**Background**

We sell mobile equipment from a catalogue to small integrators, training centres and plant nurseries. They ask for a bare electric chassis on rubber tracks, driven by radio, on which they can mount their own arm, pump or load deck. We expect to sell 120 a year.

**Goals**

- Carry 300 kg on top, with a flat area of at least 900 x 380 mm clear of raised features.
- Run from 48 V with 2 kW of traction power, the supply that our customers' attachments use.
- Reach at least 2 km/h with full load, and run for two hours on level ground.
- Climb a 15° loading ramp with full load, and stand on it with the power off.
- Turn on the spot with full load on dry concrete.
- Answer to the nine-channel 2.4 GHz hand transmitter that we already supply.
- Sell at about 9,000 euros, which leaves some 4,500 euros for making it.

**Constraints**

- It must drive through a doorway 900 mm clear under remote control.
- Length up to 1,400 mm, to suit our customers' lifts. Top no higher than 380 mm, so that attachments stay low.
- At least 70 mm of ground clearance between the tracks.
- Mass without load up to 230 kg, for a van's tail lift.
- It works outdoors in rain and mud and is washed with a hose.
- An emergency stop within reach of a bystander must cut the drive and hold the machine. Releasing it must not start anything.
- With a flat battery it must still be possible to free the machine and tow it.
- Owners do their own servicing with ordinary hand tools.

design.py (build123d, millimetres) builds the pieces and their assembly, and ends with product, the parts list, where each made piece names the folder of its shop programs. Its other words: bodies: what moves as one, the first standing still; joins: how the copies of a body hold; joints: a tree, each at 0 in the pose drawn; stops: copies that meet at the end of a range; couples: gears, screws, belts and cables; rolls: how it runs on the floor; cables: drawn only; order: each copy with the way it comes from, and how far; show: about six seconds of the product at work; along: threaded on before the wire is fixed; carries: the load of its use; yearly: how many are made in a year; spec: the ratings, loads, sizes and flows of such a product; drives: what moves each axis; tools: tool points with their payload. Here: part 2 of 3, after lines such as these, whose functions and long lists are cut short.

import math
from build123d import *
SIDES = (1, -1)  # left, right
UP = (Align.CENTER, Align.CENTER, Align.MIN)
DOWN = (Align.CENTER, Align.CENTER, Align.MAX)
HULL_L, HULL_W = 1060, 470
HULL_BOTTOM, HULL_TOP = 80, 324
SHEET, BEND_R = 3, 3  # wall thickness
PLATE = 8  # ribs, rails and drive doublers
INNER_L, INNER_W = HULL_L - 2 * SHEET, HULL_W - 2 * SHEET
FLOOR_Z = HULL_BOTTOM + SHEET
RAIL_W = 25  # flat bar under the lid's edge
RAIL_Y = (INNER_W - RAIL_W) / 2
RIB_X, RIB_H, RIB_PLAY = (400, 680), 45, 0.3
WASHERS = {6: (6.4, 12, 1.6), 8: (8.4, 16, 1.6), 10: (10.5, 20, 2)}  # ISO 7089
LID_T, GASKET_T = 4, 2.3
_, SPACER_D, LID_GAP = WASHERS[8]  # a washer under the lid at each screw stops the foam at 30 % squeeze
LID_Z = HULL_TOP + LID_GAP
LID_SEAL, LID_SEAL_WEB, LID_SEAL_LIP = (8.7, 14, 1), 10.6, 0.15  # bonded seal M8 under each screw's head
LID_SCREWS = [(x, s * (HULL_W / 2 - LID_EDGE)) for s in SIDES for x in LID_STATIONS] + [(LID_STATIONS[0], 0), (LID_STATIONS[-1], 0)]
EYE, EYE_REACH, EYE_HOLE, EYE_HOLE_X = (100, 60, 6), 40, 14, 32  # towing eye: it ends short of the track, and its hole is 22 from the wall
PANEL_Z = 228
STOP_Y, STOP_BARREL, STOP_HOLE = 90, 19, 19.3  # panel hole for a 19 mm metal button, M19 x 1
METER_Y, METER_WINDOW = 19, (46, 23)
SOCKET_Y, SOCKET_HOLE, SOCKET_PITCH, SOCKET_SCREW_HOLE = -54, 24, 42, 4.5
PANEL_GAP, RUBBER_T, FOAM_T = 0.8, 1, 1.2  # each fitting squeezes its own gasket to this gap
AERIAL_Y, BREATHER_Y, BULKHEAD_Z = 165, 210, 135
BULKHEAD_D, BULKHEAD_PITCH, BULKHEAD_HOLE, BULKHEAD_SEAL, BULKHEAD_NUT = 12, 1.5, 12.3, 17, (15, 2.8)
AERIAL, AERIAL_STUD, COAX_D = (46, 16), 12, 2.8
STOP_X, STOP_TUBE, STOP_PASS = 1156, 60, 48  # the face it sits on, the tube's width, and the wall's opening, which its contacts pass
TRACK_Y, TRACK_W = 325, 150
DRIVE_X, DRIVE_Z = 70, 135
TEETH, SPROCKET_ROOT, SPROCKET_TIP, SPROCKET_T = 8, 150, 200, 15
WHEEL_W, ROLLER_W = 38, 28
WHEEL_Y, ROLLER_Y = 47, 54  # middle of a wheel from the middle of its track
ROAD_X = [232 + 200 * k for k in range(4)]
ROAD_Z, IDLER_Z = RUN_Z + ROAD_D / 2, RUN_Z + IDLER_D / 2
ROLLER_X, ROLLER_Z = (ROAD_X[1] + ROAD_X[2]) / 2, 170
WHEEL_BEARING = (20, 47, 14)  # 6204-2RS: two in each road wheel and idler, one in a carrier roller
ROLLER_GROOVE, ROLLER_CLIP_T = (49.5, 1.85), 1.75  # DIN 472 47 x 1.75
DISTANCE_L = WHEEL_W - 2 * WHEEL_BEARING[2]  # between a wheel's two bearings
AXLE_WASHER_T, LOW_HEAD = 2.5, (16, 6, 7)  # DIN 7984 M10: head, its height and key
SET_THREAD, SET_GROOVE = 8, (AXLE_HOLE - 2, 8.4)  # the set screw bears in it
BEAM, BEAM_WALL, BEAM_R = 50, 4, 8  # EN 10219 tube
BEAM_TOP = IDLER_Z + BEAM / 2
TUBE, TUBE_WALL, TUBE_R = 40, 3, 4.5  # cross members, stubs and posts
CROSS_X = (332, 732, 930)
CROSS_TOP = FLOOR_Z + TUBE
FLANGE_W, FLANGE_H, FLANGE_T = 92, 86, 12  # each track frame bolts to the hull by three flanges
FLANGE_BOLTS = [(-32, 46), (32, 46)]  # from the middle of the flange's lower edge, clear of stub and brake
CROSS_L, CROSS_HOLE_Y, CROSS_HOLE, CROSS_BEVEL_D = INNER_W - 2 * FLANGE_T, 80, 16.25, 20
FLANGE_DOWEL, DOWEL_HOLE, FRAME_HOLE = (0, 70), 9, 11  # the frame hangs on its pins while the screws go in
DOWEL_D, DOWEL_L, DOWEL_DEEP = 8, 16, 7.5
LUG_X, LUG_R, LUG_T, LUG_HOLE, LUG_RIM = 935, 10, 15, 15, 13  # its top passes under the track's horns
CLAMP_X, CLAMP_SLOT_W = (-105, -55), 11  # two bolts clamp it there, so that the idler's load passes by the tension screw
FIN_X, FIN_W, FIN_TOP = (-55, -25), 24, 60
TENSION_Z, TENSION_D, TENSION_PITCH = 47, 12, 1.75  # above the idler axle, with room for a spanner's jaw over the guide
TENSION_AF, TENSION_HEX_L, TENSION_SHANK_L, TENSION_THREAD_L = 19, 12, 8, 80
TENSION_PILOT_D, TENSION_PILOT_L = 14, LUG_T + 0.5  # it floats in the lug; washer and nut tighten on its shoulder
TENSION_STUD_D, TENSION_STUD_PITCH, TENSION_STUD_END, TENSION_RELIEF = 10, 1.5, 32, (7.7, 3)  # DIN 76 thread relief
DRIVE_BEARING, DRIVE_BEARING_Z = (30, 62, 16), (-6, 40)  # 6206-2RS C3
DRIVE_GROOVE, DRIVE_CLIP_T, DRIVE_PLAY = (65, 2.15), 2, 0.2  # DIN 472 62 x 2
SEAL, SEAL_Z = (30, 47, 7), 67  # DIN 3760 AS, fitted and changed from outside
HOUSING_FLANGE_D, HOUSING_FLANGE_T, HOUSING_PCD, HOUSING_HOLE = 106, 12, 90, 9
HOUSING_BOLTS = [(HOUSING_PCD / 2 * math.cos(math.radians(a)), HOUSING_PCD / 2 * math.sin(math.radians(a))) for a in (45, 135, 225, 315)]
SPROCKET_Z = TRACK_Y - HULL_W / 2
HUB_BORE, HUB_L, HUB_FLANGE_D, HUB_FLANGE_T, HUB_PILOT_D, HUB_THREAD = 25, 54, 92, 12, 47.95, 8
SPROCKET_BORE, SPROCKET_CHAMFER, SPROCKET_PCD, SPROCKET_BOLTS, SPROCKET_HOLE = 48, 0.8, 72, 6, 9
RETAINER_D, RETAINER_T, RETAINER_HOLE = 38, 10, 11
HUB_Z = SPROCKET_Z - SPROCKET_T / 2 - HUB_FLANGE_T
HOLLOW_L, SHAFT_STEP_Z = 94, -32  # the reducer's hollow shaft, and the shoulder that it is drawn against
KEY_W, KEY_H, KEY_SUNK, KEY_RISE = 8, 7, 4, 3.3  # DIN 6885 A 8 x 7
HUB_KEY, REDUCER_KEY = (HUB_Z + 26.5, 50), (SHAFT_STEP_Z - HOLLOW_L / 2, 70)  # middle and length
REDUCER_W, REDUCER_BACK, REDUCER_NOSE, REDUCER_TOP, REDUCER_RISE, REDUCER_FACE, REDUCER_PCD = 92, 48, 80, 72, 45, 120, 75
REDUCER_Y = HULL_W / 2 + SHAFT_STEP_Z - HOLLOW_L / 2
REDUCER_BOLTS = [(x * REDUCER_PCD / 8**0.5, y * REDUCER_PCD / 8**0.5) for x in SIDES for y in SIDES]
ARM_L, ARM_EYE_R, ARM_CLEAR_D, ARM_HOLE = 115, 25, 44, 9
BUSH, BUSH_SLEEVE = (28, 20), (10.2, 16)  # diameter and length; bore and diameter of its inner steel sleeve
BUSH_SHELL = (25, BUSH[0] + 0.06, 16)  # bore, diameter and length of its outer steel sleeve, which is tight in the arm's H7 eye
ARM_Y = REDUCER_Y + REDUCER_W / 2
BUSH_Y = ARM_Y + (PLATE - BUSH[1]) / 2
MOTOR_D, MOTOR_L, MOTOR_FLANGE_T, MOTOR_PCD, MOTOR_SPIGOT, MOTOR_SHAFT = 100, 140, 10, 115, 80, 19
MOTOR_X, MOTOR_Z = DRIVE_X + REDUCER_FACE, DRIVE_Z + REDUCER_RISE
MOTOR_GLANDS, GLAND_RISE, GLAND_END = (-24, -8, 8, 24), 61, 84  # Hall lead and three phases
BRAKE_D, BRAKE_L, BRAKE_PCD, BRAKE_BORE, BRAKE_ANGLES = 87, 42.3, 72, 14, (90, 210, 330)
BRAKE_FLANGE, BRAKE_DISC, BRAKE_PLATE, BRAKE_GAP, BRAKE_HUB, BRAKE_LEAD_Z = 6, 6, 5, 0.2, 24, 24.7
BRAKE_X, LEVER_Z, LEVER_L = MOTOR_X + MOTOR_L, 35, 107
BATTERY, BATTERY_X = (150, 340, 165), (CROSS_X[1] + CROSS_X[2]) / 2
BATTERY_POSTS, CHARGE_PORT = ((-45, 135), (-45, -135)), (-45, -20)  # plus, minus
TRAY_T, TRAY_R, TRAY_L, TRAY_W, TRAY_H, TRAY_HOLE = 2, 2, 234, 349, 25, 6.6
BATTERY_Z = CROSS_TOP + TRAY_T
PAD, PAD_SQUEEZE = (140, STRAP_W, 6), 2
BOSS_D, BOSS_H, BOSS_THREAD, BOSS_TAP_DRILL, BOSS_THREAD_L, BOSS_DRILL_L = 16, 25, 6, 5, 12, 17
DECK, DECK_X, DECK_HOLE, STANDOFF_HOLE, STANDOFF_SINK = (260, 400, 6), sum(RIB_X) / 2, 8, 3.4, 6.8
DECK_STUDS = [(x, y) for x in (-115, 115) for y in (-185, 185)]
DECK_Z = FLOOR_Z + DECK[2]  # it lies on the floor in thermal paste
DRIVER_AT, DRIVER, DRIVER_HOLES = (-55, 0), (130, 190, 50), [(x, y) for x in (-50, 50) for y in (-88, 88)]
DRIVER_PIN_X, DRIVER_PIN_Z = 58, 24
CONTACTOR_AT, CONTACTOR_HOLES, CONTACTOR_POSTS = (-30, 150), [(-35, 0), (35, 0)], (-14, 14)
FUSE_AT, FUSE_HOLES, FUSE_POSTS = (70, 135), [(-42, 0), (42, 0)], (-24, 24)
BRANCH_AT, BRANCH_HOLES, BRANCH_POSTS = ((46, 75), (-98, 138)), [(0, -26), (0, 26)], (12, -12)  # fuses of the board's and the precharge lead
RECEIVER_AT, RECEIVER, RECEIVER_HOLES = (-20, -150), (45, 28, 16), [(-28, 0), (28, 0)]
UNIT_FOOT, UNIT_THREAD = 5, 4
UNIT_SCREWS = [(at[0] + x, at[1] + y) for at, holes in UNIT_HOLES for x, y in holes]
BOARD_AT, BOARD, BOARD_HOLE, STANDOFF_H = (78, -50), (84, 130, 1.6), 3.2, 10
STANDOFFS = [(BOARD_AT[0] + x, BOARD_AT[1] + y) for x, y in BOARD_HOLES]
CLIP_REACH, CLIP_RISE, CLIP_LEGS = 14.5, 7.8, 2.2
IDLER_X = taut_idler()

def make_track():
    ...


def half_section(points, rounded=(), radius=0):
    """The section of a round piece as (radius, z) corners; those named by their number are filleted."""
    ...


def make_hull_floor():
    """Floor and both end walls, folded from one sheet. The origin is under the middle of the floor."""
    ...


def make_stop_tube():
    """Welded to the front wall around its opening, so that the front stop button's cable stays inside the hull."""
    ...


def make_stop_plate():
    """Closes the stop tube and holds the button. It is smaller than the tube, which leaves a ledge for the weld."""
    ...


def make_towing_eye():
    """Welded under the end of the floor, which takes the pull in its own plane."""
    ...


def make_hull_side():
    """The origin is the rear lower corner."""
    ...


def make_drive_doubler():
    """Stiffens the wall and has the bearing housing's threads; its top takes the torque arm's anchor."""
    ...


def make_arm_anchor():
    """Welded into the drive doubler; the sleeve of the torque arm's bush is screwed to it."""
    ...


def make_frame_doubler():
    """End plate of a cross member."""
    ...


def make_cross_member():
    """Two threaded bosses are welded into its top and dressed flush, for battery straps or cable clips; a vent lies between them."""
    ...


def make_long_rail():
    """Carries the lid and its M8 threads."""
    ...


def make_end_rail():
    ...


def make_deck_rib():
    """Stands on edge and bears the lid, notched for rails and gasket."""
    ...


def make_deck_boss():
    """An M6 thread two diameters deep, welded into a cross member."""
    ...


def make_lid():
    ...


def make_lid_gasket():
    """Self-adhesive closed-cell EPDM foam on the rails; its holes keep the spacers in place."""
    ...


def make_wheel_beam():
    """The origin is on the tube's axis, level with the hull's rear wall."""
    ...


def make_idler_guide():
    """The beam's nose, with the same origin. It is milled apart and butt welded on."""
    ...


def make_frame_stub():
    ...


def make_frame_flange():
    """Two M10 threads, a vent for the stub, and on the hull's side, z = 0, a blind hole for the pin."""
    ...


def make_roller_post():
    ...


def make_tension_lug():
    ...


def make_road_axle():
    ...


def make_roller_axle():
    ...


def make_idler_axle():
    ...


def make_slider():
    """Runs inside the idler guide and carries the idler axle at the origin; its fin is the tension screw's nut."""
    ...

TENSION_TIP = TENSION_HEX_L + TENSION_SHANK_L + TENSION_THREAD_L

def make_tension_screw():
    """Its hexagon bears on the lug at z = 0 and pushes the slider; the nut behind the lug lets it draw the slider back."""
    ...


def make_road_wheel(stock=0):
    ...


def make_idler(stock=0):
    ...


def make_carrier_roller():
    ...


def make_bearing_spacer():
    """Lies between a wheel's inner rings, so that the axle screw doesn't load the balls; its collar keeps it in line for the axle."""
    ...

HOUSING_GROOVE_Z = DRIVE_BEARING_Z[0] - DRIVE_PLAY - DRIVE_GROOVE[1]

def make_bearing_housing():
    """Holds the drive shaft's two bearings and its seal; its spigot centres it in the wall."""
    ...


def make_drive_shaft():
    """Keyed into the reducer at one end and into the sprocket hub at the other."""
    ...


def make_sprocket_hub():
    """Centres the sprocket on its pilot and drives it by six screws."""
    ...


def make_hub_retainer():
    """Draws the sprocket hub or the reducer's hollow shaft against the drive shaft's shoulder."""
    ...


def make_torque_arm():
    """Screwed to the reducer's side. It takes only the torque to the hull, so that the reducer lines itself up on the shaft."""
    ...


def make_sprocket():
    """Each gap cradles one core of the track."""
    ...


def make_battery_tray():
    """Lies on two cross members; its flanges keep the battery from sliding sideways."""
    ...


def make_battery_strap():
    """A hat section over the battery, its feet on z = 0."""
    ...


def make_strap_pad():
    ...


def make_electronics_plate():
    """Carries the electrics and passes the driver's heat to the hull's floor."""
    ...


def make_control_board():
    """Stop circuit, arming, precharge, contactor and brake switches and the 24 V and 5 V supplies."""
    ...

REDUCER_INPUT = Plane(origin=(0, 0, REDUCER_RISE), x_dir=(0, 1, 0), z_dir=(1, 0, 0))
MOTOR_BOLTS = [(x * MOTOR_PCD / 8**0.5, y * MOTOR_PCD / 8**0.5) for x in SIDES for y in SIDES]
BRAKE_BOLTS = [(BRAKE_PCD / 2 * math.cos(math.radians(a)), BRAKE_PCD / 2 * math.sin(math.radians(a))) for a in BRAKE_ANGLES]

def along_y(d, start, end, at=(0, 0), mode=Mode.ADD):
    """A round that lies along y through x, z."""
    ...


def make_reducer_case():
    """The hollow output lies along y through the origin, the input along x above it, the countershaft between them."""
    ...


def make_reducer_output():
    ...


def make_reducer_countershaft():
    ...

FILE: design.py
def make_reducer_input():
    """The hypoid pinion meets the crown wheel's face 12 above its middle."""
    with BuildPart() as pinion:
        for d, start, end in ((15.6, 57, 74.2), (32, 74.2, REDUCER_FACE - 6)):
            with BuildSketch(REDUCER_INPUT.offset(start)):
                Circle(d / 2)
            extrude(amount=end - start)
        with BuildSketch(REDUCER_INPUT.offset(REDUCER_FACE)):
            Circle(MOTOR_SHAFT / 2)
            Rectangle(6, MOTOR_SHAFT / 2 + 2.8, align=(Align.CENTER, Align.MIN))
        extrude(amount=-42, mode=Mode.SUBTRACT)
    return pinion.part


def make_arm_bush():
    """Its rubber, bonded to both sleeves and as long as the outer one."""
    with BuildPart() as bush:
        with Locations((0, 0, BUSH[1] / 2)):
            Cylinder(BUSH_SHELL[0] / 2, BUSH_SHELL[2])
        Hole(BUSH_SLEEVE[1] / 2)
    return bush.part


def make_arm_bush_shell():
    """The outer sleeve, with a lead-in at each end."""
    with BuildPart() as shell:
        with Locations((0, 0, BUSH[1] / 2)):
            Cylinder(BUSH_SHELL[1] / 2, BUSH_SHELL[2])
        chamfer(shell.edges().filter_by(GeomType.CIRCLE), 0.6)
        Hole(BUSH_SHELL[0] / 2)
    return shell.part


def make_arm_bush_sleeve():
    return ring(*BUSH_SLEEVE, BUSH[1])


def make_motor_stator():
    """The flange is on z = 0, the body rises along z and has its terminal box toward -y."""
    with BuildPart() as stator:
        with BuildSketch():
            RectangleRounded(MOTOR_D, MOTOR_D, 9)
            with Locations(*MOTOR_BOLTS):
                Circle(6.6 / 2, mode=Mode.SUBTRACT)
        extrude(amount=MOTOR_FLANGE_T)
        Cylinder(MOTOR_SPIGOT / 2 - 0.02, 3, align=DOWN)
        Cylinder(MOTOR_D / 2 - 1, MOTOR_L, align=UP)
        with BuildSketch(Plane.XY.offset(25)):  # cooling grooves
            with PolarLocations(MOTOR_D / 2 - 1, 24, start_angle=7.5):
                Rectangle(8, 5)
        extrude(amount=MOTOR_L - 45, mode=Mode.SUBTRACT)
        with Locations((0, -GLAND_RISE + 8, GLAND_END - 31)):
            Box(68, 36, 46)
        with Locations(*[(x, -GLAND_RISE, GLAND_END) for x in MOTOR_GLANDS]):
            Cylinder(6, 9, align=DOWN)
        revolve(half_section([(0, -3), (10.1, -3), (10.1, 22.8), (29, 22.8), (29, 113.2), (8.6, 113.2), (8.6, MOTOR_L), (0, MOTOR_L)]), Axis.Z, mode=Mode.SUBTRACT)
        with Locations(*[(x, y, MOTOR_L) for x, y in BRAKE_BOLTS]):
            Hole(4 / 2, 12)
    return stator.part


def make_motor_rotor():
    """Magnet rotor with both keyed shaft ends."""
    drive, tail, end = MOTOR_SHAFT / 2, BRAKE_BORE / 2 - 0.005, MOTOR_L + 26
    with BuildPart() as rotor:
        revolve(half_section([(0, -40), (drive - 0.5, -40), (drive, -39.5), (drive, -4), (10, -4), (10, 23), (28.4, 23), (28.4, 113), (8.5, 113), (8.5, MOTOR_L + BRAKE_FLANGE),
                              (tail, MOTOR_L + BRAKE_FLANGE), (tail, end - 0.5), (tail - 0.5, end), (0, end)]), Axis.Z)
        with BuildSketch(Plane.XZ):
            with Locations((0, -22)):
                SlotOverall(28, 5.98, rotation=90)
        extrude(amount=MOTOR_SHAFT / 2 + 2.5)
        with BuildSketch(Plane.XZ):
            with Locations((0, MOTOR_L + 15)):
                SlotOverall(16, 4.98, rotation=90)
        extrude(amount=-BRAKE_BORE / 2 - 2)
    return rotor.part


def make_brake_body():
    low = BRAKE_FLANGE + BRAKE_DISC + BRAKE_PLATE + BRAKE_GAP
    with BuildPart() as body:
        with Locations((0, 0, low)):
            Cylinder(BRAKE_D / 2, BRAKE_L - low, align=UP)
        chamfer(body.edges().group_by(Axis.Z)[-1], 0.9)
        Cylinder(BRAKE_D / 2, BRAKE_FLANGE, align=UP)
        with Locations(*BRAKE_BOLTS):
            Cylinder(4, low, align=UP)
            Cylinder(4.3 / 2, BRAKE_L, align=UP, mode=Mode.SUBTRACT)
        Cylinder(BRAKE_HUB / 2 + 0.5, BRAKE_L, align=UP, mode=Mode.SUBTRACT)
        with Locations((0, -BRAKE_D / 2, BRAKE_LEAD_Z)):
            Box(7, 6, 7)  # the leads leave here
    return body.part


def make_brake_lever():
    """The hand release: a yoke on two pivots, with its handle toward -y. Latched over, it lets the chassis be pushed or towed without power."""
    r = BRAKE_D / 2
    with BuildPart() as lever:
        with BuildSketch(Plane.XY.offset(LEVER_Z)):
            Circle(r + 5)
            Circle(r + 2, mode=Mode.SUBTRACT)
            with Locations((0, 6)):
                Rectangle(2 * BRAKE_D, BRAKE_D, align=(Align.CENTER, Align.MIN), mode=Mode.SUBTRACT)
        extrude(amount=5, both=True)
        with Locations((0, 0, LEVER_Z)):
            Cylinder(3, BRAKE_D + 6, rotation=(0, 90, 0))
            Cylinder(r, 10, mode=Mode.SUBTRACT)
        for d, start, end in ((8, r + 3, LEVER_L), (13, LEVER_L - 22, LEVER_L)):
            along_y(d, -end, -start, (0, LEVER_Z))
    return lever.part


def make_brake_plate():
    with BuildPart() as plate:
        with BuildSketch(Plane.XY.offset(BRAKE_FLANGE + BRAKE_DISC + BRAKE_GAP)):
            Circle(BRAKE_D / 2 - 0.5)
            Circle(BRAKE_HUB / 2 + 0.5, mode=Mode.SUBTRACT)
            with Locations(*BRAKE_BOLTS):
                Circle(4.2, mode=Mode.SUBTRACT)
        extrude(amount=BRAKE_PLATE)
    return plate.part


def make_brake_disc():
    with BuildPart() as disc:
        with Locations((0, 0, BRAKE_FLANGE + BRAKE_GAP / 2)):
            Cylinder(31, BRAKE_DISC, align=UP)
            Cylinder(BRAKE_HUB / 2, 18, align=UP)
            Cylinder(BRAKE_BORE / 2, 18, align=UP, mode=Mode.SUBTRACT)
            Box(5, BRAKE_BORE / 2 + 2.3, 18, align=(Align.CENTER, Align.MIN, Align.MIN), mode=Mode.SUBTRACT)
    return disc.part


# ---------------------------------------------------------------- bought: electrics

POST_RISE, FUSE_H, CONTACTOR_H = 14, 22, 58


def make_battery():
    with BuildPart() as battery:
        Box(*BATTERY, align=UP)
        fillet(battery.edges().filter_by(Axis.Z), 6)
        chamfer(battery.edges().group_by(Axis.Z)[-1], 2)
        with Locations(*[(x, y, BATTERY[2]) for x, y in BATTERY_POSTS]):  # terminals under their boots
            Cylinder(11, POST_RISE + 4, align=UP)
        with Locations((*CHARGE_PORT, BATTERY[2])):  # keyed charging plug
            Box(22, 16, POST_RISE + 2, align=UP)
    return battery.part


def make_motor_driver():
    with BuildPart() as driver:
        Box(DRIVER[0], DRIVER[1], UNIT_FOOT, align=UP)
        Box(DRIVER[0] - 30, DRIVER[1] - 30, DRIVER[2], align=UP)
        with Locations((0, 0, DRIVER[2])):
            with GridLocations(0, 12, 1, 12):
                Box(DRIVER[0], 7, 20, mode=Mode.SUBTRACT)  # fins
        with GridLocations(2 * DRIVER_PIN_X - 2, 0, 2, 1):  # plug-in terminal rows
            Box(16, 140, DRIVER_PIN_Z, align=UP)
        with Locations(*DRIVER_HOLES):
            Hole(4.5 / 2)
    return driver.part


def make_contactor():
    with BuildPart() as contactor:
        with BuildSketch():
            SlotOverall(84, 24)
        extrude(amount=UNIT_FOOT)
        Cylinder(27, CONTACTOR_H, align=UP)
        fillet(contactor.edges().group_by(Axis.Z)[-1], 3)
        with Locations(*[(x, 0, CONTACTOR_H) for x in CONTACTOR_POSTS]):
            Cylinder(8, POST_RISE, align=UP)
        with Locations((0, -30, 0)):  # coil plug
            Box(16, 12, 24, align=UP)
        with Locations(*CONTACTOR_HOLES):
            Hole(4.5 / 2)
    return contactor.part


def make_fuse_holder():
    with BuildPart() as holder:
        with BuildSketch():
            RectangleRounded(96, 30, 5)
        extrude(amount=UNIT_FOOT)
        Box(70, 30, FUSE_H, align=UP)
        with Locations((0, 0, FUSE_H)):
            Box(24, 16, 8, align=UP)  # the fuse link
            with Locations(*[(x, 0) for x in FUSE_POSTS]):
                Cylinder(8, POST_RISE, align=UP)
        with Locations(*FUSE_HOLES):
            Hole(4.5 / 2)
    return holder.part


def make_branch_fuse():
    with BuildPart() as holder:
        with BuildSketch():
            SlotOverall(64, 20, rotation=90)
        extrude(amount=UNIT_FOOT)
        Box(20, 40, FUSE_H, align=UP)
        with Locations((0, 0, FUSE_H)):
            Box(18, 7, 12, align=UP)  # the blade fuse under its cap
            with Locations(*[(0, y) for y in BRANCH_POSTS]):
                Cylinder(6, POST_RISE, align=UP)
        with Locations(*BRANCH_HOLES):
            Hole(4.5 / 2)
    return holder.part


def make_receiver():
    with BuildPart() as receiver:
        Box(*RECEIVER, align=UP)
        fillet(receiver.edges().filter_by(Axis.Z), 2)
        with BuildSketch():
            SlotOverall(66, 12)
        extrude(amount=UNIT_FOOT)
        with Locations(*RECEIVER_HOLES):
            Hole(4.5 / 2)
    return receiver.part


STOP_DEEP, STOP_RISE, STOP_COLLAR, STOP_TRAVEL = 47, 20, 4, 3
PANEL_BACK = PANEL_GAP + SHEET  # the wall's inner face, behind a fitting's collar


def make_stop_body():
    """Collar on z = 0, threaded barrel behind it."""
    with BuildPart() as body:
        Cylinder(25 / 2, STOP_COLLAR, align=UP)
        fillet(body.edges().group_by(Axis.Z)[-1], 1.2)
        Cylinder(STOP_BARREL / 2, 13, align=DOWN)
        with Locations((0, 0, STOP_COLLAR)):
            Hole(7.15, 12)
    return body.part


def make_stop_head():
    with BuildPart() as head:
        with Locations((0, 0, STOP_RISE)):
            Cylinder(12.5, 8, align=DOWN)
        fillet(head.edges().group_by(Axis.Z)[-1], 4)
        fillet(head.edges().group_by(Axis.Z)[0], 1.5)
        with Locations((0, 0, STOP_COLLAR + STOP_TRAVEL)):
            Cylinder(10, 6, align=UP)
        Cylinder(7, STOP_RISE - 2, align=UP)
    return head.part


def make_stop_nut():
    with BuildPart() as nut:
        with BuildSketch(Plane.XY.offset(-PANEL_BACK)):
            RegularPolygon(22 / 2, 6, major_radius=False)
            Circle(STOP_BARREL / 2, mode=Mode.SUBTRACT)
        extrude(amount=-4)
    return nut.part


def make_stop_gasket():
    return ring(STOP_BARREL + 0.1, 24.5, RUBBER_T)


def make_stop_contacts():
    with BuildPart() as contacts:
        with BuildSketch(Plane.XY.offset(-13)):
            RectangleRounded(29, 29, 2)
        extrude(amount=-6)
        with Locations((0, 0, -STOP_DEEP)):
            Box(20, 38, STOP_DEEP - 19, align=UP)
            with GridLocations(10, 28, 2, 2):
                Cylinder(3, 3, mode=Mode.SUBTRACT)  # terminal screws
    return contacts.part


METER_DEEP, METER_BEZEL, METER_GLASS, SOCKET_DEEP, SOCKET_FLANGE_T = 22, (51, 27, 1.5), (32, 17, 1), 26, 3


def make_meter_case():
    with BuildPart() as meter:
        with BuildSketch():
            RectangleRounded(*METER_BEZEL)
        extrude(amount=2.5)
        Box(METER_WINDOW[0] - 0.4, METER_WINDOW[1] - 0.4, METER_DEEP, align=DOWN)
        with Locations((0, 0, 2.5)):
            Box(METER_GLASS[0] - 2, METER_GLASS[1] - 2, 1.5, align=DOWN, mode=Mode.SUBTRACT)
        with Locations((0, 0, 0.5)):
            Box(*METER_GLASS, align=UP, mode=Mode.SUBTRACT)
        with BuildSketch(Plane.XZ):  # two latch arms with a barb each
            with Locations((METER_WINDOW[0] / 2 - 2.2, -8.5)):
                Rectangle(1.6, 14)
            with Locations((METER_WINDOW[0] / 2 - 1, -2.25)):
                Rectangle(2, 1.5)
            mirror(about=Plane.YZ)
        extrude(amount=METER_WINDOW[1], both=True, mode=Mode.SUBTRACT)
        with BuildSketch(Plane.XZ):
            Polygon((METER_WINDOW[0] / 2 - 1, -PANEL_BACK - 0.05), (METER_WINDOW[0] / 2 - 1, -9), (METER_WINDOW[0] / 2 - 0.2, -9), (METER_WINDOW[0] / 2 + 0.6, -PANEL_BACK - 0.05), align=None)
            mirror(about=Plane.YZ)
        extrude(amount=5, both=True)
    return meter.part


def make_meter_display():
    with BuildPart() as display:
        with Locations((0, 0, 0.5)):
            Box(*METER_GLASS, align=UP)
    return display.part


def make_meter_gasket():
    with BuildPart() as gasket:
        with BuildSketch():
            RectangleRounded(*METER_BEZEL)
            Rectangle(METER_WINDOW[0] - 0.3, METER_WINDOW[1] - 0.3, mode=Mode.SUBTRACT)
        extrude(amount=FOAM_T)
    return gasket.part


def socket_flange():
    with BuildSketch() as flange:
        Circle(15)
        with GridLocations(SOCKET_PITCH, 0, 2, 1):
            Circle(6)
        make_hull()
    return flange.sketch


def make_socket_gasket():
    with BuildPart() as gasket:
        extrude(socket_flange(), amount=RUBBER_T)
        Hole(SOCKET_HOLE / 2 - 0.1)
        with GridLocations(SOCKET_PITCH, 0, 2, 1):
            Hole(4 / 2)
    return gasket.part


def make_charging_socket():
    with BuildPart() as socket:
        extrude(socket_flange(), amount=SOCKET_FLANGE_T)
        Cylinder(12.5, 4, align=UP)
        with Locations((0, 0, 4)):  # sprung cap
            Cylinder(13.5, 2.5, align=UP)
        fillet(socket.edges().group_by(Axis.Z)[-1], 1.2)
        with Locations((0, 15, 3.5)):  # its hinge
            Cylinder(3, 12, rotation=(0, 90, 0))
        with Locations((0, -13.5, 5)):  # its tab
            Box(8, 4, 1.5)
        Cylinder(SOCKET_HOLE / 2 - 0.2, SOCKET_DEEP, align=DOWN)
        with GridLocations(SOCKET_PITCH, 0, 2, 1):
            Hole(4.4 / 2)
    return socket.part


def bulkhead_stud(length):
    """The threaded stud behind a face at z = 0, with the recess that squeezes its sealing ring."""
    Cylinder(BULKHEAD_SEAL / 2 + 1, PANEL_GAP, align=UP, mode=Mode.SUBTRACT)
    with Locations((0, 0, PANEL_GAP)):
        Cylinder(BULKHEAD_D / 2, length + PANEL_GAP, align=DOWN)


def make_aerial():
    with BuildPart() as aerial:
        Cylinder(AERIAL[0] / 2, AERIAL[1], align=UP)
        fillet(aerial.edges().group_by(Axis.Z)[-1], 8)
        bulkhead_stud(AERIAL_STUD)
    return aerial.part


def make_breather():
    with BuildPart() as breather:
        Cylinder(11, 7, align=UP)
        fillet(breather.edges().group_by(Axis.Z)[-1], 2)
        bulkhead_stud(10)
        with Locations((0, 0, 4)):  # the air's way through the stud, and out under the cap
            Cylinder(3, 14, align=DOWN, mode=Mode.SUBTRACT)
            Box(24, 4, 1.2, mode=Mode.SUBTRACT)
    return breather.part


def make_bulkhead_seal():
    return ring(BULKHEAD_D, BULKHEAD_SEAL, RUBBER_T)


def make_cable_clip():
    """The loop's axis lies along y above the origin, the screw at +x."""
    with BuildPart() as clip:
        with BuildSketch(Plane.XZ):
            with Locations((0, CLIP_RISE)):
                Circle(CLIP_RISE)
            Rectangle(22, CLIP_LEGS, align=Align.MIN)
            with Locations((0, CLIP_RISE)):
                Circle(5, mode=Mode.SUBTRACT)
        extrude(amount=7.5, both=True)
        with Locations((CLIP_REACH, 0)):
            Hole(6.4 / 2)
    return clip.part


# ---------------------------------------------------------------- bought: bearings, seal and fasteners

def ring(bore, outside, width, edge=0):
    with BuildPart() as part:
        Cylinder(outside / 2, width, align=UP)
        Hole(bore / 2)
        if edge:
            chamfer(part.edges().filter_by(GeomType.CIRCLE).group_by(SortBy.RADIUS)[0], edge)
    return part.part


def make_wheel_bearing_inner():
    return ring(WHEEL_BEARING[0], 28.6, WHEEL_BEARING[2], 0.6)


def outer_ring(size, rim):
    """With its balls and its two rubber seals, which lie a little below the faces."""
    _, outside, width = size
    race = (outside + rim) / 4 + 1.5
    with BuildPart() as part:
        revolve(half_section([(rim / 2 + 0.05, 0.3), (race, 0.3), (race, 0), (outside / 2 - 0.3, 0), (outside / 2, 0.3), (outside / 2, width - 0.3),
                              (outside / 2 - 0.3, width), (race, width), (race, width - 0.3), (rim / 2 + 0.05, width - 0.3)]), Axis.Z)
    return part.part


def make_wheel_bearing_outer():
    return outer_ring(WHEEL_BEARING, 28.6)


DRIVE_BALL_PCD, DRIVE_BALL_D = 46, 9.5


def make_drive_bearing_inner():
    blank = ring(DRIVE_BEARING[0], 40.3, DRIVE_BEARING[2], 0.6)
    with BuildPart() as inner:
        add(blank)
        with Locations((0, 0, DRIVE_BEARING[2] / 2)):  # raceway
            Torus(DRIVE_BALL_PCD / 2, DRIVE_BALL_D / 2 + 0.05, mode=Mode.SUBTRACT)
    return inner.part


def make_drive_bearing_outer():
    blank = outer_ring(DRIVE_BEARING, 40.3)
    with BuildPart() as outer:
        add(blank)
        with Locations((0, 0, DRIVE_BEARING[2] / 2)):  # the row of balls
            Torus(DRIVE_BALL_PCD / 2, DRIVE_BALL_D / 2)
    return outer.part


def bore_circlip(groove, thickness, width, lug, gap):
    outer = groove / 2
    with BuildPart() as clip:
        with BuildSketch():
            Circle(outer)
            with Locations((0, -0.2 * width)):
                Circle(outer - 0.8 * width, mode=Mode.SUBTRACT)
            with Locations((0, -outer)):
                Rectangle(gap + 11, 2 * lug)
            Circle(outer, mode=Mode.INTERSECT)
            Rectangle(gap, groove, align=(Align.CENTER, Align.MAX), mode=Mode.SUBTRACT)
            with Locations(*[(s * (gap / 2 + 2.7), lug / 2 + 0.5 - outer) for s in SIDES]):
                Circle(1.25, mode=Mode.SUBTRACT)
        extrude(amount=thickness)
    return clip.part


def make_roller_circlip():
    return bore_circlip(ROLLER_GROOVE[0], ROLLER_CLIP_T, 4.4, 6.4, 7.3)


def make_drive_circlip():
    return bore_circlip(DRIVE_GROOVE[0], DRIVE_CLIP_T, 5.5, 7.3, 8.1)


def make_shaft_seal():
    """The air side lies on z = 0."""
    r, room, w = SEAL[0] / 2, (SEAL[1] - SEAL[0]) / 2, SEAL[2]
    case = [(0.93, 0), (1, 0.1), (1, 0.9), (0.93, 1), (0.76, 1), (0.72, 0.95), (0.72, 0.28)]
    lips = [(0.3, 0.28), (0.25, 0.42), (0.36, 0.6), (0.36, 0.88), (0.23, 0.95), (0, 0.72), (0.2, 0.2), (0, 0.1), (0, 0.04), (0.22, 0)]
    with BuildPart() as seal:
        revolve(half_section([(r + a * room, b * w) for a, b in case] + [(r + a * w, b * w) for a, b in lips]), Axis.Z)
    return seal.part


def make_lid_seal_ring():
    return ring(LID_SEAL_WEB, *LID_SEAL[1:])


def make_lid_seal_lip():
    r, web, t = LID_SEAL[0] / 2, LID_SEAL_WEB / 2 - 0.01, LID_SEAL[2]
    lower = [(r, 0.3 * t), (r + (web - r) / 4, -LID_SEAL_LIP), (r + (web - r) / 2, -LID_SEAL_LIP), (web, 0)]
    with BuildPart() as lip:
        revolve(half_section([*lower, *[(x, t - z) for x, z in lower[::-1]]]), Axis.Z)
    return lip.part


def parallel_key(length):
    with BuildPart() as key:
        with BuildSketch():
            SlotOverall(length, KEY_W)
        extrude(amount=KEY_H)
        chamfer(key.edges().group_by(Axis.Z)[0] + key.edges().group_by(Axis.Z)[-1], 0.3)
    return key.part


def make_hub_key():
    return parallel_key(HUB_KEY[1])


def make_reducer_key():
    return parallel_key(REDUCER_KEY[1])


SOCKET_HEADS = {3: (5.5, 2.5), 4: (7, 3), 6: (10, 5), 8: (13, 6), 10: (16, 8)}  # ISO 4762: head and key


def socket_screw(d, length, low_head=None):
    head, height, key = low_head or (SOCKET_HEADS[d][0], d, SOCKET_HEADS[d][1])
    with BuildPart() as screw:
        revolve(half_section([(0, -length), (0.42 * d, -length), (d / 2, 0.08 * d - length), (d / 2, 0), (head / 2, 0), (head / 2, height - 0.1 * d),
                              (head / 2 - 0.09 * d, height), (0, height)]), Axis.Z)
        with BuildSketch(Plane.XY.offset(height)):
            RegularPolygon(key / 2, 6, major_radius=False)
        extrude(amount=-0.55 * height, mode=Mode.SUBTRACT)
    return screw.part


def hexagon(flats, height):
    """A head or nut on z = 0, its upper corners turned off."""
    with BuildPart() as blank:
        with BuildSketch():
            RegularPolygon(flats / 2, 6, major_radius=False)
        extrude(amount=height)
        Cone(0.48 * flats + math.sqrt(3) * height, 0.48 * flats, height, align=UP, mode=Mode.INTERSECT)
    return blank.part


def hexagon_screw(d, length, flats, height, flange=None):
    head = hexagon(flats, height)
    with BuildPart() as screw:
        add(head)
        revolve(half_section([(0, -length), (0.42 * d, -length), (d / 2, 0.08 * d - length), (d / 2, 0), (0, 0)]), Axis.Z)
        if flange:
            revolve(half_section([(0, 0), (flange / 2, 0), (flange / 2, 1.5), (flats / 2 - 0.1, 3.1), (0, 3.1)]), Axis.Z)
    return screw.part


SUNK_HEAD = 6.72


def make_standoff_screw():
    """ISO 10642 M3 x 10; the top of its head is on z = 0."""
    with BuildPart() as screw:
        revolve(half_section([(0, -10), (1.2, -10), (1.5, -9.7), (1.5, -1.86), (SUNK_HEAD / 2, 0), (0, 0)]), Axis.Z)
        with BuildSketch():
            RegularPolygon(1, 6, major_radius=False)
        extrude(amount=-1.3, mode=Mode.SUBTRACT)
    return screw.part


def make_weld_stud():
    with BuildPart() as stud:
        Cylinder(7.5 / 2, 1, align=UP)
        Cylinder(6 / 2, 16, align=UP)
        chamfer(stud.edges().group_by(Axis.Z)[-1], 0.5)
    return stud.part


def make_socket_screw():
    """ISO 7045 M4 x 16, for the charging socket."""
    with BuildPart() as screw:
        Cylinder(4, 3.1, align=UP)
        fillet(screw.edges().group_by(Axis.Z)[-1], 1.7)
        Cylinder(2, 16, align=DOWN)
        with Locations((0, 0, 3.1)):
            Box(4, 0.9, 3.6, mode=Mode.SUBTRACT)
            Box(0.9, 4, 3.6, mode=Mode.SUBTRACT)
    return screw.part


def make_set_screw():
    with BuildPart() as screw:
        Cylinder(4, 16, align=DOWN)
        chamfer(screw.edges().group_by(Axis.Z)[0], 0.6)
        with BuildSketch():
            RegularPolygon(2, 6, major_radius=False)
        extrude(amount=-6.2, mode=Mode.SUBTRACT)
    return screw.part


LOCK_NUTS = {4: (7, 3.2, 5), 6: (10, 5.2, 7), 10: (16, 8.4, 11.4)}  # ISO 10511: flats, hexagon and height with the nylon insert


def lock_nut(d):
    flats, hexagon_h, height = LOCK_NUTS[d]
    blank = hexagon(flats, hexagon_h)
    with BuildPart() as nut:
        add(blank)
        Cylinder(0.47 * flats, height, align=UP)
        chamfer(nut.edges().group_by(Axis.Z)[-1], 0.07 * flats)
        Hole(d / 2)
    return nut.part


def make_bulkhead_nut():
    blank = hexagon(*BULKHEAD_NUT)
    with BuildPart() as nut:
        add(blank)
        Hole(BULKHEAD_D / 2)
    return nut.part


def make_dowel():
    with BuildPart() as dowel:
        Cylinder(DOWEL_D / 2, DOWEL_L, align=UP)
        chamfer(dowel.edges().filter_by(GeomType.CIRCLE), 2, 0.5, reference=dowel.faces().filter_by(GeomType.CYLINDER)[0])
        Hole(DOWEL_D / 2 - 1.5)
        Box(DOWEL_D, 0.6, DOWEL_L, align=(Align.MIN, Align.CENTER, Align.MIN), mode=Mode.SUBTRACT)
    return dowel.part


def make_standoff():
    with BuildPart() as standoff:
        with BuildSketch():
            RegularPolygon(5.5 / 2, 6, major_radius=False)
            Circle(3 / 2, mode=Mode.SUBTRACT)
        extrude(amount=STANDOFF_H)
    return standoff.part


# ---------------------------------------------------------------- places

def across(x, y, z, way):
    """A piece's z along +y or -y, its x forward."""
    return Location((x, y, z), (-90 * way, 0, 0))


def upright(x, y, z, side, thickness):
    """A flat piece on edge along the hull, from y outward on that side."""
    return Location((x, side * y + (thickness if side > 0 else 0), z), (90, 0, 0))


def forward(x, y, z):
    """A piece's z along +x, its y up."""
    return Plane(origin=(x, y, z), x_dir=(0, 1, 0), z_dir=(1, 0, 0)).location


def on_panel(y, out=PANEL_GAP):
    return Plane(origin=(-out, y, PANEL_Z), x_dir=(0, -1, 0), z_dir=(-1, 0, 0)).location


def on_front(y, out=0):
    return forward(HULL_L + out, y, BULKHEAD_Z)


def on_stop_plate(out=PANEL_GAP):
    return forward(STOP_X + out, 0, PANEL_Z)


def on_shaft(side, z):
    return across(DRIVE_X, side * (HULL_W / 2 + z), DRIVE_Z, side)


def on_arm(side, y):
    """At the torque arm's eye, a piece's z toward the hull's middle."""
    return across(DRIVE_X, side * y, DRIVE_Z + ARM_L, -side)


def on_motor(side, z):
    return forward(MOTOR_X + z, side * REDUCER_Y, MOTOR_Z) * Rot(0, 0, 180)


def on_deck(at, z=0):
    return Pos(DECK_X + at[0], at[1], DECK_Z + z)


SIDE_NAMES = {1: "left", -1: "right"}
FACES = {1: "outer", -1: "inner"}
# name, side, x, z, and the wheel's offset from the middle of its track
ROAD_WHEELS = [(f"{SIDE_NAMES[s]} road wheel {k + 1} {FACES[f]}", s, x, ROAD_Z, f * s * WHEEL_Y) for s in SIDES for k, x in enumerate(ROAD_X) for f in SIDES]
IDLERS = [(f"{SIDE_NAMES[s]} idler {FACES[f]}", s, IDLER_X, IDLER_Z, f * s * WHEEL_Y) for s in SIDES for f in SIDES]
ROLLERS = [(f"{SIDE_NAMES[s]} carrier roller {FACES[f]}", s, ROLLER_X, ROLLER_Z, f * s * ROLLER_Y) for s in SIDES for f in SIDES]
IRON_WHEELS = ROAD_WHEELS + IDLERS
WHEELS = IRON_WHEELS + ROLLERS
# each bearing's wheel, and where its inner face lies along that wheel's axis
BEARINGS = [(wheel, z) for wheel in IRON_WHEELS for z in (-WHEEL_W / 2, DISTANCE_L / 2)] + [(wheel, -WHEEL_BEARING[2] / 2) for wheel in ROLLERS]
FACING_HULL = [wheel for wheel in ROAD_WHEELS + ROLLERS if wheel[1] * wheel[4] < 0]  # a spanner reaches their screws, a key doesn't
FACING_FREE = [wheel for wheel in WHEELS if wheel not in FACING_HULL]


def on_wheel(wheel, z=0):
    _, side, x, height, offset = wheel
    return across(x, side * TRACK_Y + offset, height, math.copysign(1, offset)) * Pos(0, 0, z)


def on_axle_end(wheel, z=0):
    return on_wheel(wheel, (WHEEL_BEARING[2] if wheel in ROLLERS else WHEEL_W) / 2 + z)


if __name__ == "__main__":
    hull_side, drive_doubler, frame_doubler, cross_member = make_hull_side(), make_drive_doubler(), make_frame_doubler(), make_cross_member()
    long_rail, end_rail, deck_rib, deck_boss = make_long_rail(), make_end_rail(), make_deck_rib(), make_deck_boss()
    wheel_beam, idler_guide, frame_stub, frame_flange, dowel = make_wheel_beam(), make_idler_guide(), make_frame_stub(), make_frame_flange(), make_dowel()
    roller_post, tension_lug, slider, tension_screw = make_roller_post(), make_tension_lug(), make_slider(), make_tension_screw()
    road_axle, roller_axle, idler_axle = make_road_axle(), make_roller_axle(), make_idler_axle()
    set_screw, weld_stud, seal_ring, seal_lip = make_set_screw(), make_weld_stud(), make_lid_seal_ring(), make_lid_seal_lip()
    road_wheel, idler, carrier_roller, track = make_road_wheel(), make_idler(), make_carrier_roller(), make_track()
    wheel_inner, wheel_outer, bearing_spacer, roller_circlip = make_wheel_bearing_inner(), make_wheel_bearing_outer(), make_bearing_spacer(), make_roller_circlip()
    housing, drive_shaft, sprocket_hub, sprocket = make_bearing_housing(), make_drive_shaft(), make_sprocket_hub(), make_sprocket()
    drive_inner, drive_outer, drive_circlip, shaft_seal = make_drive_bearing_inner(), make_drive_bearing_outer(), make_drive_circlip(), make_shaft_seal()
    hub_key, reducer_key, hub_retainer = make_hub_key(), make_reducer_key(), make_hub_retainer()
    reducer_case, reducer_output, countershaft, reducer_input = make_reducer_case(), make_reducer_output(), make_reducer_countershaft(), make_reducer_input()
    torque_arm, arm_anchor, brake_lever = make_torque_arm(), make_arm_anchor(), make_brake_lever()
    arm_bush, bush_sleeve, bush_shell = make_arm_bush(), make_arm_bush_sleeve(), make_arm_bush_shell()
    stator, rotor, brake_body, brake_plate, brake_disc = make_motor_stator(), make_motor_rotor(), make_brake_body(), make_brake_plate(), make_brake_disc()
    strap, pad, standoff, cable_clip, pan_screw = make_battery_strap(), make_strap_pad(), make_standoff(), make_cable_clip(), make_socket_screw()
    branch_fuse, bulkhead_seal, bulkhead_nut, sunk_screw = make_branch_fuse(), make_bulkhead_seal(), make_bulkhead_nut(), make_standoff_screw()
    m3x6, m4x10, m4x50 = socket_screw(3, 6), socket_screw(4, 10), socket_screw(4, 50)
    m6x12, m6x16, m6x20 = (socket_screw(6, length) for length in (12, 16, 20))
    m8x16, m8x20, m8x25 = (socket_screw(8, length) for length in (16, 20, 25))
    m10x30, m10x35, low_m10x20 = socket_screw(10, 30), socket_screw(10, 35), socket_screw(10, 20, LOW_HEAD)
    hexagon_m10x20, flange_bolt = hexagon_screw(10, 20, 16, 6.4), hexagon_screw(10, 25, 15, 9.2, flange=22.3)
    m6_washer, m8_washer, m10_washer = (ring(*size) for size in WASHERS.values())
    m4_nut, m6_nut, m10_nut = (lock_nut(d) for d in LOCK_NUTS)
    large_washer = ring(10.5, 30, AXLE_WASHER_T)
    stop_gasket, stop_body, stop_head, stop_nut, stop_contacts = make_stop_gasket(), make_stop_body(), make_stop_head(), make_stop_nut(), make_stop_contacts()
    towing_eye, stop_places = make_towing_eye(), (on_panel(STOP_Y), on_stop_plate())

    frame_bolts = [across(x + dx, s * CROSS_L / 2, FLOOR_Z + dz, -s) for s in SIDES for x in CROSS_X for dx, dz in FLANGE_BOLTS]
    behind_lug = [forward(LUG_X + LUG_T - TENSION_PILOT_L, s * TRACK_Y, IDLER_Z + TENSION_Z) * Rot(180, 0, 0) for s in SIDES]
    shaft_ends = [end for s in SIDES for end in (on_shaft(s, HUB_Z + HUB_L), on_shaft(s, SHAFT_STEP_Z - HOLLOW_L) * Rot(180, 0, 0))]
    lid_screws = [Pos(HULL_L / 2 + x, y, LID_Z + LID_T) for x, y in LID_SCREWS]
    strap_screws = [Pos(x, s * CROSS_HOLE_Y, BATTERY_Z + TRAY_T) for s in SIDES for x in CROSS_X[1:]]
    sprocket_screws = [on_shaft(s, SPROCKET_Z + SPROCKET_T / 2) * Rot(0, 0, 360 * k / SPROCKET_BOLTS) * Pos(SPROCKET_PCD / 2, 0) for s in SIDES for k in range(SPROCKET_BOLTS)]
    key_seat = Pos(HUB_BORE / 2 - KEY_SUNK, 0, 0) * Rot(0, 90, 0)

    assembly = Compound(children=[
        Pos(HULL_L / 2, 0, HULL_BOTTOM) * make_hull_floor(),  # Hull floor-1
        *[upright(0, INNER_W / 2, HULL_BOTTOM, s, SHEET) * hull_side for s in SIDES],  # Hull side
        *[upright(DRIVE_X, INNER_W / 2 - PLATE, DRIVE_Z, s, PLATE) * drive_doubler for s in SIDES],  # Drive doubler
        forward(HULL_L, 0, PANEL_Z) * make_stop_tube(),  # Stop tube-1
        on_stop_plate(-SHEET) * make_stop_plate(),  # Stop plate-1
        *[Pos(HULL_L / 2 + s * (HULL_L / 2 + EYE_REACH - EYE[0] / 2), 0, HULL_BOTTOM - EYE[2]) * Rot(0, 0, 90 - 90 * s) * towing_eye for s in SIDES],  # Towing eye

        *[upright(x, CROSS_L / 2, FLOOR_Z, s, FLANGE_T) * frame_doubler for s in SIDES for x in CROSS_X],  # Frame doubler
        *[Pos(x, 0, FLOOR_Z + TUBE / 2) * cross_member for x in CROSS_X],  # Cross member
        *[on_arm(s, INNER_W / 2) * arm_anchor for s in SIDES],  # Arm anchor
        *[Pos(x, s * CROSS_HOLE_Y, CROSS_TOP - BOSS_H) * deck_boss for x in CROSS_X for s in SIDES],  # Deck boss
        *[on_deck(at, -DECK[2]) * weld_stud for at in DECK_STUDS],  # Plate stud
        *[forward(x - PLATE / 2, 0, LID_Z) * deck_rib for x in RIB_X],  # Deck rib
        *[Pos(HULL_L / 2, s * RAIL_Y, HULL_TOP) * Rot(0, 0, 90 - 90 * s) * long_rail for s in SIDES],  # Long rail
        *[Pos(HULL_L / 2 + s * (INNER_L - RAIL_W) / 2, 0, HULL_TOP) * Rot(0, 0, -90 * s) * end_rail for s in SIDES],  # End rail
        Pos(HULL_L / 2, 0, HULL_TOP) * make_lid_gasket(),  # Lid gasket-1
        Pos(HULL_L / 2, 0, LID_Z) * make_lid(),  # Lid-1
        *[place * Pos(0, 0, -LID_T - LID_GAP) * m8_washer for place in lid_screws],  # Lid spacer
        *[place * seal_ring for place in lid_screws],  # Lid seal ring
        *[place * seal_lip for place in lid_screws],  # Lid seal lip
        *[place * Pos(0, 0, LID_SEAL[2]) * m8x16 for place in lid_screws],  # Lid screw

        *[Pos(0, s * TRACK_Y, IDLER_Z) * wheel_beam for s in SIDES],  # Wheel beam
        *[Pos(0, s * TRACK_Y, IDLER_Z) * idler_guide for s in SIDES],  # Idler guide
        *[across(x, s * (HULL_W / 2 + FLANGE_T), IDLER_Z, s) * frame_stub for s in SIDES for x in CROSS_X],  # Frame stub
        *[Location((x, s * HULL_W / 2, FLOOR_Z), (90, 90 + 90 * s, 0)) * frame_flange for s in SIDES for x in CROSS_X],  # Frame flange
        *[across(x + FLANGE_DOWEL[0], s * (HULL_W / 2 + DOWEL_DEEP), FLOOR_Z + FLANGE_DOWEL[1], -s) * dowel for s in SIDES for x in CROSS_X],  # Frame dowel
        *[place * flange_bolt for place in frame_bolts],  # Frame screw
        *[across(x, s * TRACK_Y, ROAD_Z, s) * road_axle for s in SIDES for x in ROAD_X],  # Road axle
        *[Pos(ROLLER_X, s * TRACK_Y, BEAM_TOP) * roller_post for s in SIDES],  # Roller post
        *[across(ROLLER_X, s * TRACK_Y, ROLLER_Z, s) * roller_axle for s in SIDES],  # Roller axle
        *[forward(LUG_X, s * TRACK_Y, BEAM_TOP) * tension_lug for s in SIDES],  # Tension lug
        *[Pos(IDLER_X, s * TRACK_Y, IDLER_Z) * slider for s in SIDES],  # Slider
        *[across(IDLER_X, s * TRACK_Y, IDLER_Z, s) * idler_axle for s in SIDES],  # Idler axle
        *[forward(IDLER_X + SET_GROOVE[0] / 2 + 16, s * TRACK_Y, IDLER_Z) * set_screw for s in SIDES],  # Axle set screw
        *[forward(LUG_X + LUG_T, s * TRACK_Y, IDLER_Z + TENSION_Z) * tension_screw for s in SIDES],  # Tension screw
        *[place * m10_washer for place in behind_lug],  # Tension washer
        *[place * Pos(0, 0, WASHERS[10][2]) * m10_nut for place in behind_lug],  # Lock nut
        *[Location((IDLER_X + x, s * TRACK_Y, IDLER_Z - BEAM / 2), (180, 0, 0)) * flange_bolt for s in SIDES for x in CLAMP_X],  # Clamp bolt

        *[on_wheel(wheel) * road_wheel for wheel in ROAD_WHEELS],  # Road wheel
        *[on_wheel(wheel) * idler for wheel in IDLERS],  # Idler
        *[on_wheel(wheel) * carrier_roller for wheel in ROLLERS],  # Carrier roller
        *[on_wheel(wheel, z) * wheel_inner for wheel, z in BEARINGS],  # Wheel bearing inner ring
        *[on_wheel(wheel, z) * wheel_outer for wheel, z in BEARINGS],  # Wheel bearing outer ring
        *[on_wheel(wheel) * bearing_spacer for wheel in IRON_WHEELS],  # Bearing spacer
        *[on_wheel(wheel, -WHEEL_BEARING[2] / 2 - ROLLER_GROOVE[1]) * roller_circlip for wheel in ROLLERS],  # Wheel circlip
        *[on_axle_end(wheel) * large_washer for wheel in WHEELS],  # Axle washer
        *[on_axle_end(wheel, AXLE_WASHER_T) * low_m10x20 for wheel in FACING_FREE],  # Axle screw
        *[on_axle_end(wheel, AXLE_WASHER_T) * hexagon_m10x20 for wheel in FACING_HULL],  # Inner axle screw
        *[Pos(0, s * TRACK_Y, 0) * track for s in SIDES],  # Track

        *[on_shaft(s, 0) * housing for s in SIDES],  # Bearing housing
        *[on_shaft(s, HOUSING_FLANGE_T) * Pos(x, y) * m8x25 for s in SIDES for x, y in HOUSING_BOLTS],  # Housing screw
        *[on_shaft(s, 0) * drive_shaft for s in SIDES],  # Drive shaft
        *[on_shaft(s, z) * drive_inner for s in SIDES for z in DRIVE_BEARING_Z],  # Drive bearing inner ring
        *[on_shaft(s, z) * drive_outer for s in SIDES for z in DRIVE_BEARING_Z],  # Drive bearing outer ring
        *[on_shaft(s, HOUSING_GROOVE_Z + DRIVE_GROOVE[1] - DRIVE_CLIP_T) * drive_circlip for s in SIDES],  # Drive circlip
        *[on_shaft(s, SEAL_Z) * Rot(180, 0, 0) * shaft_seal for s in SIDES],  # Shaft seal
        *[on_shaft(s, HUB_KEY[0]) * key_seat * hub_key for s in SIDES],  # Hub key
        *[on_shaft(s, REDUCER_KEY[0]) * key_seat * reducer_key for s in SIDES],  # Reducer key
        *[on_shaft(s, HUB_Z) * sprocket_hub for s in SIDES],  # Sprocket hub
        *[on_shaft(s, HUB_Z + HUB_FLANGE_T) * sprocket for s in SIDES],  # Sprocket
        *[place * m8x25 for place in sprocket_screws],  # Sprocket screw
        *[place * hub_retainer for place in shaft_ends],  # Hub retainer
        *[place * Pos(0, 0, RETAINER_T) * m10x30 for place in shaft_ends],  # Hub screw
        *[Pos(DRIVE_X, s * REDUCER_Y, DRIVE_Z) * reducer_case for s in SIDES],  # Reducer case
        *[Pos(DRIVE_X, s * REDUCER_Y, DRIVE_Z) * reducer_output for s in SIDES],  # Reducer output
        *[Pos(DRIVE_X, s * REDUCER_Y, DRIVE_Z) * countershaft for s in SIDES],  # Reducer countershaft
        *[Pos(DRIVE_X, s * REDUCER_Y, DRIVE_Z) * reducer_input for s in SIDES],  # Reducer input
        *[upright(DRIVE_X, ARM_Y, DRIVE_Z, s, PLATE) * torque_arm for s in SIDES],  # Torque arm
        *[across(DRIVE_X, s * (ARM_Y + PLATE), DRIVE_Z, s) * Pos(x, y) * m8x20 for s in SIDES for x, y in REDUCER_BOLTS],  # Arm screw
        *[on_arm(s, BUSH_Y + BUSH[1]) * arm_bush for s in SIDES],  # Arm bush
        *[on_arm(s, BUSH_Y + BUSH[1]) * bush_sleeve for s in SIDES],  # Arm bush sleeve
        *[on_arm(s, BUSH_Y + BUSH[1]) * bush_shell for s in SIDES],  # Arm bush shell
        *[on_arm(s, BUSH_Y) * m10x35 for s in SIDES],  # Bush screw
        *[on_motor(s, 0) * stator for s in SIDES],  # Motor stator
        *[on_motor(s, 0) * rotor for s in SIDES],  # Motor rotor
        *[on_motor(s, MOTOR_FLANGE_T) * Pos(x, y) * m6x20 for s in SIDES for x, y in MOTOR_BOLTS],  # Motor screw
        *[on_motor(s, MOTOR_L) * brake_body for s in SIDES],  # Brake body
        *[on_motor(s, MOTOR_L) * brake_lever for s in SIDES],  # Brake lever
        *[on_motor(s, MOTOR_L) * brake_plate for s in SIDES],  # Brake plate
        *[on_motor(s, MOTOR_L) * brake_disc for s in SIDES],  # Brake disc
        *[on_motor(s, MOTOR_L + BRAKE_L) * Pos(x, y) * m4x50 for s in SIDES for x, y in BRAKE_BOLTS],  # Brake screw

        Pos(BATTERY_X, 0, CROSS_TOP) * make_battery_tray(),  # Battery tray-1
        Pos(BATTERY_X, 0, BATTERY_Z) * make_battery(),  # Battery-1
        *[Pos(BATTERY_X, s * CROSS_HOLE_Y, BATTERY_Z) * strap for s in SIDES],  # Battery strap
        *[Pos(BATTERY_X, s * CROSS_HOLE_Y, BATTERY_Z + BATTERY[2] - PAD_SQUEEZE) * pad for s in SIDES],  # Strap pad
        *[place * m6_washer for place in strap_screws],  # Strap washer
        *[place * Pos(0, 0, WASHERS[6][2]) * m6x16 for place in strap_screws],  # Strap screw
        on_deck((0, 0), -DECK[2]) * make_electronics_plate(),  # Electronics plate-1
        *[on_deck(at) * m6_washer for at in DECK_STUDS],  # Plate washer
        *[on_deck(at, WASHERS[6][2]) * m6_nut for at in DECK_STUDS],  # Plate nut
        on_deck(DRIVER_AT) * make_motor_driver(),  # Motor driver-1
        on_deck(CONTACTOR_AT) * make_contactor(),  # Contactor-1
        on_deck(FUSE_AT) * make_fuse_holder(),  # Main fuse-1
        *[on_deck(at) * branch_fuse for at in BRANCH_AT],  # Branch fuse
        on_deck(RECEIVER_AT) * make_receiver(),  # Receiver-1
        *[on_deck(at, UNIT_FOOT) * m4x10 for at in UNIT_SCREWS],  # Unit screw
        *[on_deck(at) * standoff for at in STANDOFFS],  # Standoff
        *[on_deck(at, (STANDOFF_SINK - SUNK_HEAD) / 2 - DECK[2]) * Rot(180, 0, 0) * sunk_screw for at in STANDOFFS],  # Standoff screw
        on_deck(BOARD_AT, STANDOFF_H) * make_control_board(),  # Control board-1
        *[on_deck(at, STANDOFF_H + BOARD[2]) * m3x6 for at in STANDOFFS],  # Board screw
        *[Pos(CROSS_X[0], s * (CROSS_HOLE_Y + CLIP_REACH), CROSS_TOP) * Rot(0, 0, -90 * s) * cable_clip for s in SIDES],  # Cable clip
        *[Pos(CROSS_X[0], s * CROSS_HOLE_Y, CROSS_TOP + CLIP_LEGS) * m6x12 for s in SIDES],  # Clip screw
        on_front(AERIAL_Y) * make_aerial(),  # Aerial-1
        on_front(BREATHER_Y) * make_breather(),  # Breather-1
        *[on_front(y) * bulkhead_seal for y in (AERIAL_Y, BREATHER_Y)],  # Bulkhead seal
        *[on_front(y, -SHEET) * Rot(180, 0, 0) * bulkhead_nut for y in (AERIAL_Y, BREATHER_Y)],  # Bulkhead nut
        *[place * Pos(0, 0, -PANEL_GAP) * stop_gasket for place in stop_places],  # Stop button gasket
        on_panel(METER_Y, 0) * make_meter_gasket(),  # Meter gasket-1
        on_panel(SOCKET_Y, 0) * make_socket_gasket(),  # Socket gasket-1
        *[place * stop_body for place in stop_places],  # Stop button body
        *[place * stop_head for place in stop_places],  # Stop button head
        *[place * stop_nut for place in stop_places],  # Stop button nut
        *[place * stop_contacts for place in stop_places],  # Stop button contacts
        on_panel(METER_Y) * make_meter_case(),  # Battery meter-1
        on_panel(METER_Y) * make_meter_display(),  # Meter display-1
        on_panel(SOCKET_Y) * make_charging_socket(),  # Charging socket-1
        *[on_panel(SOCKET_Y + s * SOCKET_PITCH / 2, PANEL_GAP + SOCKET_FLANGE_T) * pan_screw for s in SIDES],  # Socket screw
        *[forward(SHEET, SOCKET_Y + s * SOCKET_PITCH / 2, PANEL_Z) * m4_nut for s in SIDES],  # Socket nut
    ])


# ---------------------------------------------------------------- the product

def copies(piece, count, group=0):
    """The names of a piece's copies; group 1 is the second lot of that count, which is the right side's."""
    return [f"{piece}-{group * count + k + 1}" for k in range(count)]


def made(folder, material, finish, **more):
    return {"folder": folder, "material": material, "finish": finish, **more}


def bought(name, material, finish, grams, **more):
    return {"bought": name, "material": material, "finish": finish, "grams": grams, **more}


def thread(d, pitch, start, end, male=False):
    return {"male": male, "d": d, "pitch": pitch, "from": list(start), "to": list(end)}


def put(names, way, travel):
    return {"put": names, "from": list(way), "travel": travel}


def cable(d, colour, *corners):
    """A cable through these corners, each rounded to 3.5 diameters."""
    points = [Vector(corner) for corner in corners]
    ways = [(b - a).normalized() for a, b in zip(points, points[1:])]
    through = [(points[0], ways[0])]
    for corner, before, after in zip(points[1:], ways, ways[1:]):
        lead = max(3.5 * d, 10) * math.tan(math.radians(before.get_angle(after)) / 2)
        through += [(corner - before * lead, before), (corner + after * lead, after)]
    through.append((points[-1], ways[-1]))
    return {"d": d, "finish": f"{colour} plastic", "through": [["frame", [round(v, 2) for v in at], [round(v, 4) for v in way]] for at, way in through]}


def arch(d, colour, start, end, height):
    """A cable that rises from one terminal and drops onto the other."""
    return cable(d, colour, start, (*start[:2], height), (*end[:2], height), end)


def deck_point(at, x, y, z):
    return (DECK_X + at[0] + x, at[1] + y, DECK_Z + z)


def over(point, z):
    return (*point[:2], z)


STEEL, YELLOW, BLACK = "mild steel S235", "#f7c600 paint", "black paint"
REDUCER_NAME = "two-stage hypoid and helical gear reducer 40:1, 130 N m rated, 260 peak, hollow shaft 25"
MOTOR_NAME = "brushless motor 48 V 1000 W, 3000 rpm, 3.2 N m, with Hall sensors, winding thermistor and rear shaft"
BRAKE_NAME = "spring-applied brake 4 N m, 24 V, bore 14, 87 x 42.3, flange, with latching hand release"
BUSH_NAME = "bonded rubber bush 10 x 28 x 20, 60 Shore A, with inner and outer steel sleeves"
DRIVE_BEARING_NAME = "ball bearing 6206-2RS C3, 30 x 62 x 16"
STOP_NAME = "emergency stop button 19 mm, metal, 25 mm head, twist release, 2 NC, 60 V 5 A, IP65 with its gasket"
LID_SEAL_NAME = "bonded seal M8, 8.7 x 14 x 1, nitrile, 400 bar"
METER_NAME = "battery meter 48 V, LCD, snap-in 46 x 23, sealed front, IP65 with its gasket"
SOCKET_NAME = "charging socket 60 V 10 A, 3 pins, flanged, with sprung cap, IP65 with its gasket"

pieces = {
    "Hull floor": made("hull_floor", STEEL, YELLOW),
    "Hull side": made("hull_side", STEEL, YELLOW),
    "Drive doubler": made("drive_doubler", STEEL, YELLOW),
    "Frame doubler": made("frame_doubler", "structural steel S355", YELLOW),
    "Cross member": made("cross_member", STEEL, YELLOW),
    "Deck boss": made("deck_boss", STEEL, YELLOW),
    "Deck rib": made("deck_rib", STEEL, YELLOW),
    "Long rail": made("long_rail", STEEL, YELLOW),
    "End rail": made("end_rail", STEEL, YELLOW),
    "Stop tube": made("stop_tube", STEEL, YELLOW),
    "Stop plate": made("stop_plate", STEEL, YELLOW),
    "Towing eye": made("towing_eye", "structural steel S355", YELLOW),
    "Lid gasket": made("lid_gasket", "foam", "black foam"),
    "Lid": made("lid", "structural steel S355", YELLOW),
    "Wheel beam": made("wheel_beam", "structural steel S355", YELLOW),
    "Idler guide": made("idler_guide", "structural steel S355", YELLOW),
    "Frame stub": made("frame_stub", "structural steel S355", YELLOW),
    "Frame flange": made("frame_flange", "structural steel S355", YELLOW),
    "Road axle": made("road_axle", "structural steel S355", YELLOW),
    "Roller post": made("roller_post", STEEL, YELLOW),
    "Roller axle": made("roller_axle", "structural steel S355", YELLOW),
    "Tension lug": made("tension_lug", "structural steel S355", YELLOW),
    "Slider": made("slider", "steel C45", "zinc steel", threads=[thread(TENSION_D, TENSION_PITCH, (FIN_X[0], 0, TENSION_Z), (FIN_X[1], 0, TENSION_Z))]),
    "Idler axle": made("idler_axle", "steel C45", "zinc steel"),
    "Tension screw": made("tension_screw", "steel C45", "zinc steel", threads=[
        thread(TENSION_D, TENSION_PITCH, (0, 0, TENSION_TIP - TENSION_THREAD_L), (0, 0, TENSION_TIP), True),
        thread(TENSION_STUD_D, TENSION_STUD_PITCH, (0, 0, -TENSION_STUD_END), (0, 0, -TENSION_PILOT_L - TENSION_RELIEF[1]), True)]),
    "Road wheel": made("road_wheel", "cast iron", BLACK),
    "Idler": made("idler", "ductile iron", BLACK),  # GJS-500-7: the idlers stand ahead of the hull and take its knocks
    "Carrier roller": made("carrier_roller", "PA6", "#2a2a2c plastic"),
